School, college and water-testing laboratories titrate at a retort stand. They need a single burette clamp that holds one glass burette upright beside the rod, over a flask. The user fits and removes the burette from the front, reads its scale from there, and sets height and direction by hand without tools. The rod's top end is free. Acid and alkali drip on the clamp, and it is washed with water, detergent or 70% ethanol.

We make general laboratory ware. We have moulding, machining, sheet-metal and assembly shops, and regular suppliers of castings, wire goods, rubber, fasteners and glass.

| Need | Target or limit |
|---|---|
| Burettes | ISO 385, 10 to 50 ml; tube 9 to 15 mm outside; up to 1.5 N full |
| Stand rods | 12 to 12.7 mm, and 10 mm |
| Burette axis to rod axis | at least 90 mm, for flask and hand |
| Height taken up | at most 150 mm |
| Scale | readable from the front |
| Axial pull on a dry burette | holds 3 N |
| Touch on the stopcock, 350 mm below mid-clamp | 1 N does not unseat the glass |
| Burette left alone | within 1 degree of the rod |
| Opening | one hand, at most 20 N; withstands 30 N |
| Lock on the rod | holds 30 N pressed down beside the rod, after at most 1.5 N m by hand |
| Mass | at most 70 g |
| Sterilising | 121 °C steam, empty and unlocked |
| Volume | 30,000 a year |
| Factory cost | at most €2.50, with anything needed for both rod sizes |

## Design

**What the stopcock asks of the grip**

The burette's weight is the easy load: 1.5 N against a required hold of 3 N. The harder one is the hand on the stopcock. One newton at 350 mm is 350 N mm. If I held the tube at one level with jaws 30 mm high, their ends would have to supply 350/30 = 12 N, more than a comfortable spring gives. So I want two supports far apart and one push between them. The 150 mm limit would allow 23 mm pads with centres 127 mm apart. I take 109 mm, where the same touch changes a pad's load by at most 3.7 N, and the clamp stands 132 mm high.

Two pairs of sprung pincers would also hold at two levels, but they need more springs and pivots and put fingers across the scale. One sprung V jaw pushing outward into two fixed V pads needs one spring and sets the tube parallel to the rod.

The pads cannot be carried by an arm in the plane of the burette, because the tube would have to pass through it. The arm is therefore a C that runs behind the glass, its web front 9.5 mm behind the plunger's axis. The front stays open for loading. A 15 mm tube clears the arm by 1 mm.

**Material**

Aluminium would be stiffer, but the same volume weighs three times as much, well over 70 g, and alkali attacks it. Polyamide suffers from acid. Polypropylene bears the drips, the washing and 121 °C steam, and at 30,000 a year it moulds cheaply. The cost limit settles the rest: everything except the spring and a washer in the cap is PP, and the joins are threads, a snap, hot-staked studs and one ultrasonic weld, with no screws or inserts.

**Holding a round rod without marking it**

A side screw would fit every rod from 10 to 12.7 mm with no extra part. But its tip bears on a line on the round rod, and the plastic thread behind it creeps. A stainless screw with an insert cures that and spends money. I choose a slit cone, driven into a seat of 15 degrees half angle by a ribbed M33 x 2 nut. At 1.5 N m and friction 0.3, thread and flange together have an effective arm of about 10 mm, so the thrust is 150 N. The squeeze is 150/tan(15° + 16.7°) = 243 N. With 0.2 on steel, the clamp slips at about 49 N.

The wedge is a 1.2 mm skin with six internal fins, so it bends evenly and stays round. It is moulded for 12.5 mm. A 12.0 mm rod lets the nut go 0.25/tan 15° = 0.93 mm further, and there are 1.7 mm before the nut would land on the boss. A 12.7 mm rod lifts it by 0.4 mm. The cone's angle is below the friction angle, so it sticks when the nut is slackened. A bead under the nut's roof catches the wedge's flange and pulls it out.

A 10 mm rod is too far for one wedge, so a spare goes in the bag. It has a skirt that fills the boss's bore round the thinner rod.

**Stroke, guide and spring share one barrel**

To let a 15 mm tube past the pads' lips, the jaw must go back about 28 mm. I give it 33.5. The barrel's bore is 64 mm long, which leaves 30.5 mm for a sleeve that guides the plunger and seats the spring. Between the cap's outer face and the sleeve's far end, the guide is 34.5 mm long at rest and grows as the jaw goes in. The bore is drafted for moulding, but four rails and a key in it are parallel, so the fit is the same over the stroke and the jaw stays upright.

The jaw's V is 140 degrees and only 3.3 mm deep, so the glass slides over its flank. A 90 degree V of the same 18 mm width would be 9 mm deep and use up stroke. The pads have a steeper V, 100 degrees, because they locate the tube. Their front lips are cut back by 1 mm, away from the scale. A 15 mm tube touches the front flank 7.5/tan 50° = 6.3 mm from the V's root, and the flank still runs 4.7/cos 50° = 7.3 mm, so the tube seats with 1 mm to spare.

The spring is stainless steel 304 wire, hard-drawn, 0.63 mm thick and 6.3 mm outside, with 29 working coils: 69,000 × 0.63⁴/(8 × 5.67³ × 29) = 0.26 N/mm. It is 74.5 mm free and 58 mm fitted, so it starts at 16.5 × 0.26 = 4.3 N and ends at 13 N. At full stroke 24.5 mm remain, and it is about 20 mm solid. It is slender enough to buckle, so a peg on the bore's floor and the sleeve hold it straight.

**Opening with one hand**

The plunger has a tab in front of the jaw, and the barrel a lug for a finger. The tab's tip is level with the jaw's lip, so it hides no more of the glass than the jaw does. The user can press the tab with the glass itself, then slide the glass along it into the V. The push is about 13 mm off the stem's axis. At 30 N, the 6 mm stem sees 390/21.2 + 30/28.3 = 19.5 MPa, against a yield of 33.

**Moulding and assembly**

The body is one moulding with a stepped parting line and three side cores, for the seat, the foot of the rod bore and the spring bore. The arm is a web 4.5 mm thick with a rib round its back, and the thick places are cored from behind. Nut and cap need unscrewing cores. The cap's core is threaded right to its end, or the washer's room would hold it; the thread is 11.9 mm wide inside, so the 11 mm washer still goes in. The wedges draw straight. Plunger and sleeve part along their length, and the pad needs a slide for its groove. The spring is coiled, stress-relieved and pressed solid once. The washer is a bought M6 one to ISO 7092, in stainless steel. The rod is the customer's.

The pads go on their tenons first and the studs are staked. The stem passes through the cap and its washer into the sleeve and is welded there. The spring drops into the barrel, the plunger group follows, and the cap is screwed home. The wedge is pinched into the nut and the nut run on. The spare wedge goes in the bag.

**Against the brief**

- Burettes of 9 to 15 mm: met. The gap between pad lips and tab opens to 20.5 mm.
- Rods: met, with the spare wedge for 10 mm.
- Reach: met, 103 mm with a 15 mm tube and 107 with a 9 mm one.
- Height: met, 132 mm.
- Scale: met, the centreline stays free on every tube. The 9 mm one is the tightest, with its centreline 106.8 mm from the rod's axis. Full front lips, at 107 mm, and a tab leaning 1.5 mm out past the jaw would hide about half of that glass at their own heights. With the lips at 108 mm and the tab at 105.3, the centreline is clear of them by 1.2 and 1.5 mm.
- Axial pull: to be tested. A 9 mm tube is pressed with 8.4 N, and at friction 0.24 both Vs together hold 8.4 × 2.37 × 0.24 = 4.8 N.
- Stopcock touch: to be tested. Pushed toward the rod, a 9 mm tube leaves the lower pad only about 0.5 N, which friction on the plunger may use up; the spring must then start harder.
- Within 1 degree: to be tested, with little margin. The play at the boss's foot allows 0.5 degrees on a 12.5 mm rod and 0.9 on a 12.0, before the arm gives at all. That give has to be worked out, and the 13 mm bore at the foot narrowed if both together pass 1 degree.
- Opening: met, about 15 N of the 20 allowed, at the stop with friction. The 30 N push is met too: 17 MPa in the lug and, with the thumb at the tab's very tip, 25 in the stem and 15 in the tab.
- Lock: to be tested for friction; 49 N worked, before the PP creeps. What a nut left tight still holds has to be measured too.
- Mass: met, 56 g without the spare.
- Steam: to be tested, with the nut slack.
- Acid and alkali: met by the PP, not shown for the spring and washer. Hydrochloric acid pits 304 and can seep in past the stem; a soak must show whether they need a better alloy.
- Volume: met by moulding, at about 120 sets a working day.
- Cost: not costed; quotes have to show €2.50 with the spare wedge. One resin, one spring and no screws serve it; the cap's washer is one small bought part on top.

Some weak spots stay open. The plastic arm twists, and I estimate that 1 N on the stopcock tilts the burette by 1.2 degrees until the hand lets go. The clamp swings on the rod at about 49 × 6.25/104 = 3 N on the burette. It must be held while the nut is loosened, or it drops; the buyer has yet to be asked whether the rod needs a stop collar. A plunger let go from full stroke may strike with up to 500 N, an estimate that would put a bare cap locally above yield, so the jaw should be eased forward. Fingers slip, though, and a cracked cap could let the plunger fly out, so a stainless steel washer lies under the cap's roof, 11 mm wide against the sleeve's 8.5. It is much stiffer than the roof and bears on it at its rim, 1 mm inside the wall. The roof then carries 500 × 1/(2π) = 80 N mm on a section of 3.4 × 2.4²/6 = 3.3 mm³, which is 24 MPa against a yield of 33, so it yields at about 680 N. The blow on the harder stop has to be worked out, and the roof thickened if it comes near that. Cap and weld have to be tested by letting the jaw go from full stroke.

design.py (build123d, millimetres) builds the pieces and their assembly, and ends with product, the parts list, where each made piece names the folder of its shop programs. Its other words: bodies: what moves as one, the first standing still; joins: how the copies of a body hold; joints: a tree, each at 0 in the pose drawn; after: joints that move first; holds_by: the pair that keeps a setting, or hand, or load; flexible: thin and springy; stops: copies that meet at the end of a range; springs: their two ends; order: each copy with the way it comes from, and how far; show: about six seconds of the product at work; stands: false if it is held, hung or bolted down; mounted: what a wall, door or bench holds; set: formed after fitting; comes_out: pulls right out; beside: lies by the product; prop: only held or worked on; carries: the load of its use; yearly: how many are made in a year; spec: the ratings, loads, sizes and flows of such a product; turn: leaves its place by turning.

FILE: design.py
import math

from build123d import *


DRAFT, BORE_DRAFT = 1, 0.6
PLAY = 0.2  # of the running fits
BLEND = 1  # where barrel, lug and limbs grow out of the body

# Stand rod, standard "rod 12" (12 to 12.7); the wedge's bore has its size
ROD_D = 12.5
THIN_ROD_D = 10  # the rod that the spare wedge takes
ROD_LENGTH = 250
HEIGHT = 125  # of the barrel's axis

# Boss; heights count from the barrel's axis
BOSS_D, BOSS_FOOT = 21, -16
FLARE_START, FLARE_END, FLARE_D = 2.5, 15, 28
BOSS_THREAD, BOSS_PITCH = 33, 2  # M33 x 2
THREAD_START, BOSS_TOP, LEAD_IN = 16.5, 23.5, 0.8
BOSS_BORE = 13  # at the foot, where it keeps the clamp square on the rod
SEAT_D, SEAT_ANGLE = 27, 15  # mouth and half angle of the wedge's seat

# Nut
NUT_Z, NUT_D, NUT_H, NUT_HOLE = 15, 39.5, 16, 16.5
NUT_ROOF = 3
NUT_RIBS, NUT_RIB_W, NUT_RIB_OUT, NUT_RIB_L = 12, 2.8, 1.7, 12.5
NUT_GROOVE_D, NUT_BEAD_D, NUT_BEAD_H = 30.7, 29.2, 1.5  # a bead under the roof draws the wedge out by its flange

# Wedges: a thin slit cone, which the nut drives down its seat; fins inside it grip the rod
WEDGE_H, WEDGE_SLIT, WEDGE_WALL = 24, 3.6, 1.2
WEDGE_NECK, NECK_ANGLE = 4, 4  # between flange and cone
FINS, FIN_T, FIN_LAND, FIN_BEVEL = 6, 1.6, 0.75, 1.7  # at the cone's narrow end
FLANGE_D, FIN_DROP = 30.3, 0.5  # the fins end below the flange's top, so the nut bears on the flange alone
SQUEEZE = 0.02  # a side, of the cone between seat and rod with the nut tight
SKIRT_FOOT = BOSS_FOOT + 2  # the spare wedge goes on as a skirt that fills the bore round its thinner rod
SPARE_X = -55
WEDGE_TOP = NUT_Z + NUT_H - NUT_ROOF
NUT_THREAD_L = NUT_H - NUT_ROOF - WEDGE_WALL - PLAY / 2 - NUT_BEAD_H

# Barrel
BARREL_H, BARREL_W, BARREL_BEVEL, BARREL_END = 15.5, 16, 3.5, 69.5
SADDLE_START, SADDLE_END, SADDLE_SLOPE = 39, 68, 0.8
CORING_X, CORING_L, CORING_W, CORING_Y = (47.5, 60.5), 9, 9.5, 7.2  # pockets in the saddle's back, and their floor
SPIGOT_THREAD, SPIGOT_PITCH, SPIGOT_END = 13, 1, 74  # M13 x 1
BORE_D, BORE_FLOOR, BORE_TAPER = 8.75, 10, 0.5  # the spring's bore at its floor
RAIL_W, RAIL_ANGLE = 1.2, 30  # four parallel rails in the bore guide the spring seat
KEY_W, KEY_Z = 1.4, 3.4  # a key along the bore's top keeps the jaw upright
PEG_D, PEG_L = 4.2, 14  # on the bore's floor, it keeps the spring straight
LUG_X, LUG_T, LUG_W, LUG_L, LUG_TAPER = 59.5, 3.9, 8.2, 11, 2.5
MARK_X, MARK_D, MARK_DEPTH = 13.5, 5.5, 0.3

# C-arm
ARM_FRONT, WEB_T = 9.5, 4.5
RIB_W, RIB_H = 3, 5.5  # a rib runs round the web's back
RIB_FALL_X, RIB_TIP_H = 80, 1.2  # from there on it falls to the tips
OUTER_X, OUTER_R = 100, 60
INNER_X, INNER_R = 105, 50
BEAD_W, BEAD_H, BEAD_END = 2.4, 1.2, 96
SCOOP_START, SCOOP_R = 97.5, 10  # a hollow before each pad clears tubes to 18
STUD_X, PAD_Z = 116, 54.5
TIP_SLOPE = 4  # degrees by which the outer edge falls to each tip
TIP_R, TENON_T, TENON_W, STUD_D = 4.5, 4, 8, 3
TIP_CORING_L, TIP_CORING_W, TIP_CORING_Y = 10, 4.4, 9.8  # a pocket behind each tenon, and its floor
HEAD_D, HEAD_H = 5, 1.2
ARM_Y, ARM_BACK = ARM_FRONT + WEB_T / 2, ARM_FRONT + WEB_T + RIB_H

# Pads
PAD_H, PAD_LIP, PAD_CROWN = 23, 9, 5  # lips and crown count from the stud
PAD_FRONT_LIP = 8  # cut back, so that the scale's centreline stays free on a 9 mm tube
PAD_FRONT, PAD_BACK = -7.5, 7.5
PAD_WALL, PAD_PLAY = 1.8, 0.15
GROOVE_DEPTH, GROOVE_ANGLE = 5.7, 100

# Cap
CAP_D, CAP_L = 16.4, 7.8
CAP_ROOF = 2.4
WASHER_D, WASHER_HOLE, WASHER_T = 11, 6.4, 1.6  # ISO 7092, M6; under the cap's roof it stops the plunger when that is let go
CAP_RIBS, CAP_RIB_W, CAP_RIB_OUT, CAP_RIB_L = 8, 1.5, 0.6, 4.6
CAP_END = SPIGOT_END + WASHER_T + CAP_ROOF

# Plunger
STEM_D = 6
JAW_X, JAW_H, JAW_REACH, JAW_SPREAD, JAW_LAND = 112, 29.5, 9, 9, 1.1
JAW_ANGLE, JAW_RELIEF = 140, 2  # the V is shallow, so that the glass slides in and out over its flank
TAB_W, TAB_T, TAB_Y = 8.5, 2.3, -17  # its tip is level with the jaw's lip, to keep off the scale
TAB_ROOT_T, TAB_ROOT_Y = 3, -6  # where it starts, inside the wing
TAIL_L, TAIL_FLAT = 5, 2.2  # the stem's end, welded into the spring seat; a flat sets the jaw to the keyway
STROKE = 33.5  # until the spring seat meets the bore's floor

# Spring seat: a long sleeve over the spring's end
SLEEVE_D, SLEEVE_BORE = 8.5, 6.5
SLEEVE_WEB, SLEEVE_HOLE = 1, 4.2  # between stem and spring; its hole clears the stem's gate
WELD_LEAD, WELD_STEP = 1.5, 0.1  # the socket's lead-in, and its shear joint's interference a side
SLEEVE_L = SPIGOT_END - BORE_FLOOR - STROKE

# Spring
SPRING_D, SPRING_WIRE, SPRING_COILS, SPRING_FREE = 6.3, 0.63, 29, 74.5
SPRING_L = SPIGOT_END - TAIL_L - SLEEVE_WEB - BORE_FLOOR

UP = (Align.CENTER, Align.CENTER, Align.MIN)


def tan(degrees):
    return math.tan(math.radians(degrees))


def seat_r(z):
    """Radius of the wedge's seat at height z."""
    return SEAT_D / 2 - (BOSS_TOP - z) * tan(SEAT_ANGLE)


def bore_r(z):
    """Radius of the boss's bore at height z."""
    return BOSS_BORE / 2 + (z - BOSS_FOOT) * tan(BORE_DRAFT)


THROAT_Z = (bore_r(0) - seat_r(0)) / (tan(SEAT_ANGLE) - tan(BORE_DRAFT))


def across(y):
    """A sketch plane at y that faces the front, with x to the right and z up."""
    return Plane.XZ.offset(-y)


def boss():
    """The sleeve round the rod, still solid."""
    crest = BOSS_THREAD / 2
    with BuildPart() as part:
        with BuildSketch(Plane.XZ) as profile:
            Polygon((0, BOSS_FOOT), (BOSS_D / 2, BOSS_FOOT), (BOSS_D / 2, FLARE_START), (FLARE_D / 2, FLARE_END), (crest, THREAD_START),
                    (crest, BOSS_TOP - LEAD_IN), (crest - LEAD_IN, BOSS_TOP), (0, BOSS_TOP), align=None)
            fillet(profile.vertices().group_by(Axis.Y)[0].sort_by(Axis.X)[-1], 0.6)
        revolve(axis=Axis.Z)
    return part.part


def barrel():
    """The eight-sided barrel, still solid, with spigot, saddle and finger lug."""
    half_h, half_w = BARREL_H / 2, BARREL_W / 2
    flat = half_w - BARREL_BEVEL
    corner = [(flat, half_h - flat * tan(DRAFT)), (half_w, half_h - BARREL_BEVEL)]
    top = corner[::-1] + [(0, half_h)] + [(-y, z) for y, z in corner]
    with BuildPart() as part:
        with BuildSketch(Plane.YZ) as section:
            Polygon(*top, *[(-y, -z) for y, z in top], align=None)
            fillet([v for v in section.vertices() if abs(v.X) > 1], 1.5)
        extrude(amount=SPIGOT_END)
        # Spigot and shoulder
        crest = SPIGOT_THREAD / 2
        with BuildSketch():
            Polygon((SPIGOT_END, crest - 0.5), (SPIGOT_END, BARREL_W), (SADDLE_END, BARREL_W), (SADDLE_END, half_h + 1.8), (BARREL_END, half_h - 0.3),
                    (BARREL_END, crest), (SPIGOT_END - 0.5, crest), align=None)
        revolve(axis=Axis.X, mode=Mode.SUBTRACT)
        # Saddle: the back is square where it carries the arm
        for y, inset in ((0, 0), (ARM_Y, SADDLE_SLOPE)):
            with BuildSketch(across(y)):
                with Locations(((SADDLE_START + SADDLE_END) / 2, 0)):
                    Rectangle(SADDLE_END - SADDLE_START - 2 * inset, BARREL_H + 2 * y * tan(DRAFT))
        loft(ruled=True)
        # Finger lug
        with BuildSketch(across(1 - half_w)):
            with Locations((LUG_X, 0)):
                RectangleRounded(LUG_T, LUG_W, 1.5)
        extrude(amount=LUG_L, taper=LUG_TAPER)
        fillet(part.edges(Select.NEW), BLEND)
        fillet(part.edges().group_by(Axis.Y)[0], 0.8)
        # Ejector mark
        with BuildSketch(across(-half_w)):
            with Locations((MARK_X, 0)):
                Circle(MARK_D / 2)
        extrude(amount=-MARK_DEPTH, mode=Mode.SUBTRACT)
    return part.part


def bead(centre_x, radius):
    """An edge bead on the C-arm's front, with round ends."""
    reach = math.degrees(math.acos((centre_x - BEAD_END) / radius))
    high = WEB_T / 2 + BEAD_H
    root, crest = BEAD_W / 2, BEAD_W / 2 - high * tan(DRAFT)
    with BuildSketch() as half:
        Polygon((0, -high), (crest, -high), (root, 0), (0, 0), align=None)
        fillet(half.vertices().group_by(Axis.Y)[0].sort_by(Axis.X)[-1], 1)
    with BuildPart() as part:
        with BuildSketch():
            with Locations((-radius, 0)):
                add([half.sketch, half.sketch.mirror(Plane.YZ)])
        revolve(axis=Axis.Y, revolution_arc=reach)
        add(Rot(0, reach, 0) * Pos(-radius, 0) * revolve(half.sketch, Axis.Y, -180, mode=Mode.PRIVATE))
        mirror(about=Plane.XY)
    return Pos(centre_x, ARM_Y) * part.part


def arm_outline(y, inset=0):
    """The C with its round tips, drawn at y."""
    outer, inner, tip = OUTER_R - inset, INNER_R + inset, TIP_R - inset
    with BuildSketch(across(y)) as outline:
        with BuildLine():
            back = JernArc((OUTER_X - outer, 0), (0, 1), outer, -90 - TIP_SLOPE)
            belly = JernArc((INNER_X - inner, 0), (0, 1), inner, -90)
            end = JernArc((STUD_X, PAD_Z - tip), (1, 0), tip, 180 - TIP_SLOPE)
            Line(back @ 1, end @ 1)
            Line(belly @ 1, end @ 0)
            mirror(about=Plane.XZ)
        make_face()
    return outline.sketch


def c_arm():
    """A channel, open to the back and beaded in front. Each tip is scooped round the burette and has a tenon that keys its pad."""
    lip, end = STUD_X - PAD_LIP, STUD_X + TIP_R + 0.5
    with BuildPart() as part:
        extrude(arm_outline(ARM_Y), ARM_Y - PAD_BACK + 1, dir=(0, -1, 0), taper=DRAFT)
        extrude(arm_outline(ARM_Y), ARM_BACK - ARM_Y, dir=(0, 1, 0), taper=DRAFT)
        extrude(arm_outline(ARM_BACK, RIB_W), RIB_H, dir=(0, -1, 0), taper=DRAFT, mode=Mode.SUBTRACT)
        fillet(part.edges().filter_by_position(Axis.Y, ARM_BACK - RIB_H, ARM_BACK - RIB_H), 0.8)
        with BuildSketch():
            with BuildLine():
                RadiusArc((SCOOP_START, ARM_FRONT), (lip, PAD_BACK), SCOOP_R)
                Polyline((lip, PAD_BACK), (end, PAD_BACK), (end, 0), (0, 0), (0, ARM_FRONT), (SCOOP_START, ARM_FRONT))
            make_face()
            Polygon((RIB_FALL_X, ARM_BACK), (end, ARM_BACK - RIB_H + RIB_TIP_H), (end, ARM_BACK), align=None)
        extrude(amount=2 * OUTER_R, both=True, mode=Mode.SUBTRACT)
        add([bead(OUTER_X, OUTER_R - BEAD_W / 2 - 0.1), bead(INNER_X, INNER_R + BEAD_W / 2 + 0.1)])
        with BuildSketch(across(PAD_BACK)):
            with Locations((STUD_X, PAD_Z), (STUD_X, -PAD_Z)):
                SlotOverall(TENON_W, TENON_T, rotation=90)
        extrude(amount=PAD_BACK - PAD_FRONT - PAD_WALL - PAD_PLAY, taper=BORE_DRAFT)
    return part.part


def rod_room():
    """The wedge's seat, and the bore under it with a lead-in for the rod."""
    waist = BOSS_FOOT + LEAD_IN
    with BuildPart() as room:
        with BuildSketch(Plane.XZ):
            Polygon((0, BOSS_FOOT), (bore_r(waist) + LEAD_IN, BOSS_FOOT), (bore_r(waist), waist), (bore_r(THROAT_Z), THROAT_Z),
                    (SEAT_D / 2, BOSS_TOP), (0, BOSS_TOP), align=None)
        revolve(axis=Axis.Z)
    return room.part


def spring_room():
    """The barrel's bore. It is drafted, but its rails and key are parallel, so the spring seat fits alike over the whole stroke."""
    depth, floor = SPIGOT_END - BORE_FLOOR, Plane.YZ.offset(BORE_FLOOR)
    mouth, rail = BORE_D / 2 + depth * tan(BORE_TAPER), (SLEEVE_D + PLAY) / 2
    with BuildPart() as room:
        with Locations(floor):
            Cone(BORE_D / 2, mouth, depth, align=UP)
        with BuildSketch(floor):
            for angle in (RAIL_ANGLE, -RAIL_ANGLE):
                with PolarLocations(rail, 2, angle):
                    Rectangle(2, RAIL_W, align=(Align.MIN, Align.CENTER))
            with Locations((0, KEY_Z)):
                Rectangle(KEY_W, 2, align=(Align.CENTER, Align.MIN))
        extrude(amount=depth, mode=Mode.SUBTRACT)
        # Lead-in on the rails, and the spring's peg
        with Locations(Plane.YZ.offset(SPIGOT_END - 2 * LEAD_IN)):
            Cone(rail - 0.1, mouth - 0.1, 2 * LEAD_IN, align=UP)
        with BuildSketch(floor):
            Circle(PEG_D / 2)
        extrude(amount=PEG_L, taper=DRAFT, mode=Mode.SUBTRACT)
        fillet(room.edges(Select.LAST).group_by(Axis.X)[-1], 1.5)
    return room.part


def back_pockets():
    """They core the saddle and the arm's tips from behind."""
    with BuildPart() as pockets:
        with BuildSketch(across(ARM_BACK)):
            with Locations(*[(x, 0) for x in CORING_X]):
                RectangleRounded(CORING_L, CORING_W, 1.5)
        extrude(amount=ARM_BACK - CORING_Y, taper=DRAFT)
        fillet(pockets.edges().group_by(Axis.Y)[0], 0.8)
        with BuildSketch(across(ARM_BACK)):
            with Locations((STUD_X + TIP_CORING_W / 2, PAD_Z), (STUD_X + TIP_CORING_W / 2, -PAD_Z)):
                SlotOverall(TIP_CORING_L, TIP_CORING_W, align=(Align.MAX, Align.CENTER))
        extrude(amount=ARM_BACK - TIP_CORING_Y, taper=DRAFT)
        fillet(pockets.edges(Select.LAST).group_by(Axis.Y)[0], 0.8)
    return pockets.part


def make_body(staked=True):
    """Boss, barrel and C-arm in one; until they are staked, the studs are plain pins."""
    proud = 0 if staked else HEAD_H * (HEAD_D / STUD_D) ** 2
    studs = (STUD_X, PAD_Z), (STUD_X, -PAD_Z)
    with BuildPart() as body:
        add(boss())
        add(barrel())
        fillet(body.edges(Select.NEW), BLEND)
        add(c_arm())
        # A cove between the beads, where each limb leaves the saddle
        with BuildSketch(Plane.YZ.offset(OUTER_X - OUTER_R + BEAD_W / 2 + 0.5)):
            with Locations((ARM_FRONT - BLEND, 0)):
                Rectangle(2 * BLEND, BARREL_H + 2 * BLEND, align=(Align.MIN, Align.CENTER))
                with GridLocations(0, BARREL_H + 2 * BLEND, 1, 2):
                    Circle(BLEND + 0.05, mode=Mode.SUBTRACT)
        extrude(amount=INNER_X - INNER_R - OUTER_X + OUTER_R - BEAD_W)
        add([rod_room(), spring_room(), back_pockets()], mode=Mode.SUBTRACT)
        with BuildSketch(across(PAD_FRONT + 2 * PAD_WALL)):
            with Locations(*studs):
                Circle(STUD_D / 2)
        extrude(amount=2 * PAD_WALL + proud)
        if staked:
            with BuildSketch(across(PAD_FRONT)):
                with Locations(*studs):
                    Circle(HEAD_D / 2)
            extrude(amount=HEAD_H)
            fillet(body.edges(Select.LAST).group_by(Axis.Y)[0], 0.4)
    return body.part


def ribbed_cup(d, height, roof, thread, hole, edge, ribs, rib_w, rib_out, rib_l):
    """A screw cap with a hole in its roof and round grip ribs, standing on its open end."""
    with BuildPart() as rib:
        with BuildSketch():
            with Locations((d / 2 + rib_out, 0)):
                SlotOverall(1.5 * rib_w, rib_w, align=(Align.MAX, Align.CENTER))
        extrude(amount=rib_l, taper=BORE_DRAFT)
        fillet(rib.edges().group_by(Axis.Z)[-1], rib_w / 4)
    with BuildPart() as cup:
        Cone(d / 2, d / 2 - height * tan(BORE_DRAFT), height, align=UP)
        fillet(cup.edges().group_by(Axis.Z)[-1], edge)
        with PolarLocations(0, ribs):
            add(rib.part)
        Cylinder(thread / 2, height - roof, align=UP, mode=Mode.SUBTRACT)
        fillet(cup.edges(Select.LAST).group_by(Axis.Z)[-1], roof / 4)
        Hole(hole / 2)
    return cup.part


def make_nut():
    """The bead under its roof strips off the core as that unscrews."""
    groove_r, bead_r, top = NUT_GROOVE_D / 2, NUT_BEAD_D / 2, NUT_THREAD_L + NUT_BEAD_H
    with BuildPart() as nut:
        add(ribbed_cup(NUT_D, NUT_H, NUT_ROOF, BOSS_THREAD, NUT_HOLE, 1, NUT_RIBS, NUT_RIB_W, NUT_RIB_OUT, NUT_RIB_L))
        with BuildSketch(Plane.XZ):
            Polygon((BOSS_THREAD / 2 + 1, NUT_THREAD_L), (groove_r, NUT_THREAD_L), (bead_r, top - 0.75), (bead_r, top - 0.45), (groove_r, top),
                    (groove_r, NUT_H - 1), (BOSS_THREAD / 2 + 1, NUT_H - 1), align=None)
        revolve(axis=Axis.Z)
    return nut.part


def make_cap():
    return ribbed_cup(CAP_D, CAP_L, CAP_ROOF, SPIGOT_THREAD, STEM_D + PLAY, 0.8, CAP_RIBS, CAP_RIB_W, CAP_RIB_OUT, CAP_RIB_L)


def make_washer():
    with BuildPart() as washer:
        Cylinder(WASHER_D / 2, WASHER_T, align=UP)
        Hole(WASHER_HOLE / 2)
    return washer.part


def wedge_skin(rod_d):
    """The outside of a wedge as radius and depth below its flange's top: neck, cone and, for the thin rod, the skirt."""
    neck = seat_r(WEDGE_TOP - WEDGE_NECK) + SQUEEZE
    skin = [(neck + WEDGE_NECK * tan(NECK_ANGLE), 0), (neck, WEDGE_NECK)]
    if rod_d == ROD_D:
        return skin + [(seat_r(WEDGE_TOP - WEDGE_H) + SQUEEZE, WEDGE_H)]
    knee = THROAT_Z - (PLAY / 2 + SQUEEZE) / (tan(SEAT_ANGLE) - tan(BORE_DRAFT))
    return skin + [(bore_r(z) - PLAY / 2, WEDGE_TOP - z) for z in (knee, SKIRT_FOOT)]


def wedge_room(rod_d):
    """The inside of a wedge's neck and cone. The fins are drafted but for a narrow land, which grips over its whole length."""
    inside = [(r - WEDGE_WALL, z) for r, z in wedge_skin(rod_d)[:3]]
    height, bore, half = inside[-1][1], rod_d / 2, FIN_T / 2
    with BuildPart() as room:
        with BuildSketch(Plane.XZ):
            Polygon((0, 0), *inside, (0, height), align=None)
        revolve(axis=Axis.Z)
        with BuildSketch(Plane.XY.offset(height)):
            with PolarLocations(bore - FIN_BEVEL * FIN_LAND / FIN_T, FINS, 180 / FINS):
                Polygon((0, 0), (FIN_BEVEL, -half), (FLANGE_D, -half), (FLANGE_D, half), (FIN_BEVEL, half), align=None)
        extrude(amount=FIN_DROP - height, taper=BORE_DRAFT, mode=Mode.SUBTRACT)
        Cylinder(bore, height, align=UP)
    return room.part


def make_wedge(rod_d=ROD_D):
    """It stands on its flange, which snaps behind the nut's bead. The wall bends evenly all round, so the cone stays round as it closes."""
    skin = wedge_skin(rod_d)
    cone_end, height = skin[2][1], skin[-1][1]
    bore, skirt = rod_d / 2 + PLAY / 4, height - cone_end
    with BuildPart() as wedge:
        with BuildSketch(Plane.XZ):
            Polygon((0, 0), *skin, (0, height), align=None)
            Rectangle(FLANGE_D / 2, WEDGE_WALL, align=(Align.MIN, Align.MIN))
        revolve(axis=Axis.Z)
        add(wedge_room(rod_d), mode=Mode.SUBTRACT)
        if skirt:
            with Locations((0, 0, cone_end)):
                Cone(bore, bore + skirt * tan(BORE_DRAFT), skirt, align=UP, mode=Mode.SUBTRACT)
        # Lead-in for the rod, and the slit
        with Locations((0, 0, height - 1)):
            Cone(bore - 0.2, bore + 0.5, 1, align=UP, mode=Mode.SUBTRACT)
        with BuildSketch():
            Rectangle(FLANGE_D, WEDGE_SLIT, align=(Align.MIN, Align.CENTER))
        extrude(amount=height, taper=-BORE_DRAFT, mode=Mode.SUBTRACT)
    return wedge.part


def make_spare_wedge():
    return make_wedge(THIN_ROD_D)


def groove():
    """The pad's V, which takes tubes of 9 to 17, and the cut that shortens its front lip."""
    reach = GROOVE_DEPTH * tan(GROOVE_ANGLE / 2)
    with BuildPart() as room:
        with BuildSketch() as vee:
            Polygon((GROOVE_DEPTH - PAD_LIP, 0), (-PAD_LIP, reach), (-PAD_LIP, -reach), align=None)
            fillet(vee.vertices().sort_by(Axis.X)[-1], 1.5)
            Polygon((-PAD_LIP, 0), (-PAD_LIP, 2 * PAD_FRONT), (-PAD_FRONT_LIP, 2 * PAD_FRONT), (-PAD_FRONT_LIP, 0), align=None)
        extrude(amount=PAD_H, both=True)
    return room.part


def pad_pockets():
    """They core the pad from behind, above and below its socket."""
    wall_x = GROOVE_DEPTH - PAD_LIP + PAD_WALL
    with BuildPart() as pockets:
        with BuildSketch(across(PAD_BACK)):
            with Locations((PAD_CROWN - PAD_H / 2, 0)):
                Circle(PAD_H / 2 - PAD_WALL)
            Rectangle(2 * PAD_H, TENON_W + PAD_PLAY + 1.5 * PAD_WALL, mode=Mode.SUBTRACT)
        extrude(amount=PAD_BACK - PAD_FRONT - PAD_WALL, taper=BORE_DRAFT)
        with BuildSketch():
            Polygon((-PAD_H, PAD_BACK), (-PAD_H, PAD_FRONT), (wall_x, PAD_FRONT), (wall_x - 0.2, 0), (PAD_WALL - PAD_LIP, PAD_BACK), align=None)
        extrude(amount=PAD_H, both=True, mode=Mode.SUBTRACT)
    return pockets.part


def make_pad():
    """A D-shaped block about the stud's axis, grooved toward the rod."""
    depth = PAD_BACK - PAD_FRONT
    with BuildPart() as pad:
        with BuildSketch(across(PAD_BACK)):
            with Locations((PAD_CROWN, 0)):
                SlotOverall(2 * PAD_H, PAD_H, align=(Align.MAX, Align.CENTER))
        extrude(amount=depth, taper=BORE_DRAFT)
        fillet(pad.edges().group_by(Axis.Y)[0], 0.4)
        split(bisect_by=Plane.YZ.offset(-PAD_LIP))
        add([groove(), pad_pockets()], mode=Mode.SUBTRACT)
        with BuildSketch(across(PAD_BACK)):
            SlotOverall(TENON_W + PAD_PLAY, TENON_T + PAD_PLAY, rotation=90)
        extrude(amount=depth - PAD_WALL, taper=BORE_DRAFT, mode=Mode.SUBTRACT)
        with BuildSketch(across(PAD_FRONT)):
            Circle((STUD_D + PAD_PLAY) / 2)
        extrude(amount=-PAD_WALL, mode=Mode.SUBTRACT)
    return pad.part


def make_plunger():
    """Stem, V jaw and finger tab; the origin lies where the stem leaves the spring seat."""
    heel, flank = JAW_X - SPIGOT_END, 1 / tan(JAW_ANGLE / 2)
    lip, nose, relief = heel + JAW_REACH, JAW_SPREAD + JAW_LAND - JAW_REACH, JAW_RELIEF / 2
    crotch = lip - JAW_SPREAD * flank
    wing = [(heel, nose), (lip - JAW_LAND, JAW_SPREAD), (lip, JAW_SPREAD), (crotch + relief * flank, relief), (crotch - 1.5 * relief, relief / 2)]
    root = crotch - TAB_ROOT_Y * flank - 0.1
    with BuildPart() as plunger:
        # Finger tab
        with BuildSketch():
            Polygon((root, TAB_ROOT_Y), (root - TAB_ROOT_T, TAB_ROOT_Y + 1), (lip - TAB_T, TAB_Y), (lip, TAB_Y), (lip - 0.2, 0.2 - JAW_SPREAD), align=None)
        extrude(amount=TAB_W / 2, both=True, taper=BORE_DRAFT)
        fillet(plunger.edges().filter_by(Axis.X).group_by(Axis.Y)[1], 1.5)
        # V jaw, for tubes of 9 to 18; a relief cores its middle
        with BuildSketch():
            Polygon(*[(x, -y) for x, y in wing], *wing[::-1], align=None)
        extrude(amount=JAW_H / 2, both=True, taper=BORE_DRAFT)
        # Stem
        with BuildSketch(Plane.YZ.offset(-TAIL_L)):
            Circle(STEM_D / 2)
        extrude(amount=TAIL_L + heel + STEM_D / 2 - nose / 2)
        chamfer(plunger.edges().group_by(Axis.X)[0], 0.4)
        with BuildSketch(Plane.XZ):
            Polygon((-TAIL_L, TAIL_FLAT), (0, TAIL_FLAT), (2, STEM_D / 2 + 0.2), (-TAIL_L, STEM_D / 2 + 0.2), align=None)
        extrude(amount=STEM_D, both=True, mode=Mode.SUBTRACT)
    return plunger.part


def sleeve_rooms():
    """The spring seat's socket for the stem, whose step melts in the weld, and its pocket for the spring."""
    floor = -TAIL_L - SLEEVE_WEB
    mouth = SLEEVE_BORE / 2 + (SLEEVE_L + floor) * tan(BORE_TAPER)
    lead, step = STEM_D / 2 + PLAY / 4, STEM_D / 2 - WELD_STEP
    with BuildPart() as socket:
        with BuildSketch():
            Polygon((0, 0), (0, lead), (-WELD_LEAD, lead), (-WELD_LEAD - 0.2, step), (-TAIL_L, step - TAIL_L * tan(BORE_DRAFT)), (-TAIL_L, 0), align=None)
        revolve(axis=Axis.X)
        split(bisect_by=Plane.XY.offset(TAIL_FLAT), keep=Keep.BOTTOM)
    with BuildPart() as pocket:
        with BuildSketch():
            Polygon((-TAIL_L, 0), (-TAIL_L, SLEEVE_HOLE / 2), (floor, SLEEVE_HOLE / 2), (floor, SLEEVE_BORE / 2), (0.6 - SLEEVE_L, mouth),
                    (-SLEEVE_L, mouth + 0.2), (-SLEEVE_L, 0), align=None)
        revolve(axis=Axis.X)
    return socket.part, pocket.part


def make_spring_seat():
    """It runs on the barrel's rails, with a keyway along its top; the origin lies in the face that stops on the cap's washer."""
    with BuildPart() as seat:
        with BuildSketch(Plane.YZ):
            Circle(SLEEVE_D / 2)
            with Locations((0, KEY_Z - PLAY)):
                Trapezoid(KEY_W + PLAY, 2, 90 + DRAFT, align=(Align.CENTER, Align.MIN), mode=Mode.SUBTRACT)
        extrude(amount=-SLEEVE_L)
        add(sleeve_rooms(), mode=Mode.SUBTRACT)
    return seat.part


def make_spring():
    with BuildPart() as spring:
        Cylinder(SPRING_D / 2, SPRING_L, align=UP)
        Hole(SPRING_D / 2 - SPRING_WIRE)
    return spring.part


def make_rod():
    with BuildPart() as rod:
        Cylinder(ROD_D / 2, ROD_LENGTH, align=UP)
        chamfer(rod.edges().filter_by(GeomType.CIRCLE), 1)
    return rod.part


def on_barrel(x):
    """A place on the barrel's axis, with the piece's z along it."""
    return Location((x, 0, HEIGHT), (0, 90, 0))


if __name__ == "__main__":
    pad = make_pad()
    assembly = Compound(children=[
        Location((0, 0, 0)) * make_rod(),  # Stand rod-1
        Location((0, 0, HEIGHT)) * make_body(),  # Body-1
        Location((0, 0, HEIGHT + NUT_Z)) * make_nut(),  # Nut-1
        Location((0, 0, HEIGHT + WEDGE_TOP), (0, 180, 0)) * make_wedge(),  # Wedge-1
        *[Location((STUD_X, 0, HEIGHT + z)) * pad for z in (PAD_Z, -PAD_Z)],  # Pad
        on_barrel(BORE_FLOOR) * make_spring(),  # Spring-1
        Location((SPIGOT_END, 0, HEIGHT)) * make_spring_seat(),  # Spring seat-1
        on_barrel(CAP_END - CAP_L) * Rot(0, 0, 180 / CAP_RIBS) * make_cap(),  # Cap-1
        on_barrel(SPIGOT_END) * make_washer(),  # Washer-1
        Location((SPIGOT_END, 0, HEIGHT)) * make_plunger(),  # Plunger-1
        Location((SPARE_X, 0, 0), (0, 0, -60)) * make_spare_wedge(),  # Spare wedge-1
    ])

BODY_THREADS = [{"male": True, "d": BOSS_THREAD, "pitch": BOSS_PITCH, "from": [0, 0, FLARE_END], "to": [0, 0, BOSS_TOP]},
                {"male": True, "d": SPIGOT_THREAD, "pitch": SPIGOT_PITCH, "from": [BARREL_END, 0, 0], "to": [SPIGOT_END, 0, 0]}]
NUT_THREADS = [{"male": False, "d": BOSS_THREAD, "pitch": BOSS_PITCH, "from": [0, 0, 0], "to": [0, 0, NUT_THREAD_L]}]
CAP_THREADS = [{"male": False, "d": SPIGOT_THREAD, "pitch": SPIGOT_PITCH, "from": [0, 0, 0], "to": [0, 0, CAP_L - CAP_ROOF - WASHER_T]}]  # the length in use; it is moulded on to the roof, so that the core unscrews
NUT_OFF = 360 * (BOSS_TOP - NUT_Z) / BOSS_PITCH
OPEN = 28  # the jaw's travel that lets a 15 mm tube past the pads' lips
TAB_MIDDLE = [JAW_X + JAW_REACH, (TAB_Y - JAW_SPREAD) / 2, HEIGHT]
ON_NUT = {"grip": "Nut-1", "at": [NUT_D / 2, 0, HEIGHT + NUT_Z + NUT_H / 2], "hold": "Body-1", "by": [["Nut-1", "Body-1"], ["Nut-1", "Wedge-1"]], "source": "worked"}
ON_BARREL = {"grip": "Body-1", "at": [BARREL_END / 2, -BARREL_W / 2, HEIGHT], "hold": "Stand rod-1", "by": [["Wedge-1", "Stand rod-1"]], "source": "worked"}
ON_GLASS = {"mate": "burette", "hold": "Body-1", "by": ["weight of the burette", "glass rubbing on the sprung jaw"], "source": "worked"}
ON_TAB = {"grip": "Plunger-1", "at": TAB_MIDDLE, "hold": "Body-1", "by": ["Spring-1", ["Plunger-1", "Cap-1"], ["Spring seat-1", "Body-1"]], "source": "worked"}
WHITE_PP = {"material": "PP", "finish": "white plastic"}

product = {
    "name": "Single burette clamp",
    "yearly": 30000,
    "pieces": {
        "Stand rod": {"bought": "retort stand rod 12.5", "material": "stainless steel 304", "finish": "polished stainless steel", "prop": True},
        "Body": {"folder": "body", **WHITE_PP, "threads": BODY_THREADS, "set": True},
        "Nut": {"folder": "nut", **WHITE_PP, "threads": NUT_THREADS},
        "Wedge": {"folder": "wedge", **WHITE_PP, "flexible": True},
        "Spare wedge": {"folder": "spare_wedge", **WHITE_PP, "flexible": True},
        "Pad": {"folder": "pad", **WHITE_PP},
        "Cap": {"folder": "cap", **WHITE_PP, "threads": CAP_THREADS},
        "Plunger": {"folder": "plunger", **WHITE_PP},
        "Spring seat": {"folder": "spring_seat", **WHITE_PP},
        "Spring": {"folder": "spring", "material": "stainless steel 304", "finish": "stainless steel"},
        "Washer": {"bought": "washer ISO 7092 M6", "material": "stainless steel 304", "finish": "stainless steel"},
    },
    "bodies": {
        "stand": ["Stand rod-1"],
        "clamp": ["Body-1", "Pad-1", "Pad-2", "Cap-1", "Washer-1", "Spring-1"],
        "nut": ["Nut-1"],
        "wedge": ["Wedge-1"],
        "plunger": ["Plunger-1", "Spring seat-1"],
    },
    "joins": [["Body-1", "Pad-1", "stake"], ["Body-1", "Pad-2", "stake"], ["Plunger-1", "Spring seat-1", "weld"]],
    "joints": [
        {"name": "mount", "type": "turn-slide", "on": "stand", "moves": "clamp", "at": [0, 0, HEIGHT], "axis": [0, 0, 1],
         "range": {"slide": [PAD_Z + PAD_H / 2 - HEIGHT, ROD_LENGTH - HEIGHT - BOSS_FOOT], "turn": [-180, 180]},
         "comes_out": True, "after": {"nut": 360}, "holds_by": ["Wedge-1", "Stand rod-1"]},
        {"name": "nut", "type": "screw", "on": "clamp", "moves": "nut", "at": [0, 0, HEIGHT], "axis": [0, 0, 1], "pitch": BOSS_PITCH,
         "range": [0, NUT_OFF], "comes_out": True},
        # The wedge swivels in the nut, which drives it into its seat and draws it out again
        {"name": "wedge", "type": "hinge", "on": "nut", "moves": "wedge", "at": [0, 0, HEIGHT + WEDGE_TOP], "axis": [0, 0, 1]},
        {"name": "jaw", "type": "slide", "on": "clamp", "moves": "plunger", "at": [SPIGOT_END, 0, HEIGHT], "axis": [-1, 0, 0], "range": [0, STROKE]},
    ],
    "stops": [
        {"joint": "jaw", "at": 0, "between": ["Spring seat-1", "Washer-1"]},
        {"joint": "jaw", "at": STROKE, "between": ["Spring seat-1", "Body-1"]},
        {"joint": "nut", "at": 0, "between": ["Wedge-1", "Body-1"]},  # on a 12 mm rod the nut goes half a turn further
    ],
    "springs": [{"copy": "Spring-1", "from": ["clamp", [BORE_FLOOR, 0, HEIGHT]], "to": ["plunger", [BORE_FLOOR + SPRING_L, 0, HEIGHT]]}],
    "order": [
        {"group": "plunger", "steps": [
            {"put": ["Plunger-1"]},
            {"put": ["Cap-1"], "from": [-1, 0, 0], "travel": 25},
            {"put": ["Washer-1"], "from": [-1, 0, 0], "travel": 20},
            {"put": ["Spring seat-1"], "from": [-1, 0, 0], "travel": 20}]},  # then it is welded ultrasonically
        {"group": "nut", "steps": [
            {"put": ["Nut-1"]},
            {"put": ["Wedge-1"], "from": [0, 0, -1], "travel": 20}]},  # squeezed, it snaps behind the bead
        {"group": "clamp", "steps": [
            {"put": ["Body-1"]},
            {"put": ["Pad-1", "Pad-2"], "from": [0, -1, 0], "travel": 25},  # then the studs are staked
            {"put": ["Spring-1"], "from": [1, 0, 0], "travel": 70},
            {"put": ["@plunger"], "from": [1, 0, 0], "travel": 35},  # cap and nut are screwed on
            {"put": ["@nut"], "from": [0, 0, 1], "travel": 25}]},
        {"put": ["Stand rod-1"]},
        {"put": ["@clamp"], "from": [0, 0, 1], "travel": 145},  # the user does this with the nut slack
        {"put": ["Spare wedge-1"], "from": [0, -1, 0], "travel": 40},
    ],
    "show": [
        {"move": {"nut": 360}, "seconds": 1},
        {"move": {"mount.slide": 35, "mount.turn": -25}, "seconds": 1},
        {"move": {"mount.slide": 0, "mount.turn": 0}, "seconds": 1},
        {"move": {"nut": 0}, "seconds": 1},
        {"move": {"jaw": OPEN}, "seconds": 1},
        {"move": {"jaw": 0}, "seconds": 1},
    ],
    "stands": False,
    "mounted": ["Stand rod-1"],  # it is screwed into the stand's base
    "beside": ["Spare wedge-1"],
    "carries": [{"on": ["Pad-1", "Pad-2", "Plunger-1"], "newtons": 1.5}],  # a full 50 ml burette
    "spec": {
        "grams": 56,  # without rod and spare wedge
        "mates": [["Wedge-1", "rod 12"]],
        "wetted": [],  # nothing touches the sample
        "meets": ["water", "ethanol", "autoclave"],
        "range_c": [0, 121],  # over 100 only in the autoclave, empty and with the nut slack
        "work": [{"drive": "jaw", "by": "finger", "out": "jaw", "travel": OPEN}],
        "loads": [{"joint": "nut", "newton_metres": 1.5},
                  {"on": "Plunger-1", "newtons": 30, "way": [-1, 0, 0], "at": TAB_MIDDLE},  # a thumb, with the jaw at its stop
                  {"on": "Body-1", "newtons": 30, "way": [0, 0, -1], "at": [BOSS_D / 2, 0, HEIGHT]},
                  *[{"on": f"Pad-{n}", "newtons": 6, "way": [1, 0, 0], "at": [STUD_X - PAD_LIP + GROOVE_DEPTH, 0, HEIGHT + z]} for n, z in ((1, PAD_Z), (2, -PAD_Z))]],
        "acts": [
            # The second peak is the bead drawing the wedge out of its seat
            {"act": "loosen the nut", "joint": "nut", "from": 0, "to": 360, **ON_NUT,
             "curve": [[0, 0], [3, 1100], [15, 550], [30, 0.4], [70, 0.4], [85, 130], [100, 0.4], [360, 0.4]]},
            {"act": "raise the clamp on the rod", "joint": "mount.slide", "from": 0, "to": 60, **ON_BARREL, "curve": [[0, 0], [0.5, 1], [2, 0.8], [60, 0.8]]},
            {"act": "swing the clamp over the base", "joint": "mount.turn", "from": 0, "to": 45, **ON_BARREL, "curve": [[0, 0], [1, 0.08], [3, 0.06], [45, 0.06]]},
            {"act": "tighten the nut", "joint": "nut", "from": 360, "to": 0, **ON_NUT, "curve": [[360, 0.4], [30, 0.4], [15, 750], [0, 1500]]},
            # The glass itself presses the tab back, in front of the pads, and then slides along it into the V
            {"act": "spring clamp", "joint": "jaw", "from": 0, "to": OPEN, **ON_TAB, "curve": [[0, 0], [0.2, 5.8], [10, 8.5], [OPEN, 13.2]]},
            {"act": "slide the burette in behind the pads", **ON_GLASS, "curve": [[0, 1.5], [1, 3], [7, 3], [14, 1.5]]},
            {"act": "let the jaw close on a 13 mm burette", "joint": "jaw", "from": OPEN, "to": 20, **ON_TAB, "curve": [[OPEN, -9.7], [20, -8]]},
            {"act": "press the burette back and draw it out sideways", **ON_GLASS, "curve": [[0, 0], [0.5, 11], [7, 12], [9, 8], [14, 8]]},
            {"act": "take the nut off to change the wedge", "joint": "nut", "from": 360, "to": NUT_OFF, **ON_NUT, "curve": [[360, 0.4], [NUT_OFF, 0.4]]},
        ],
    },
}
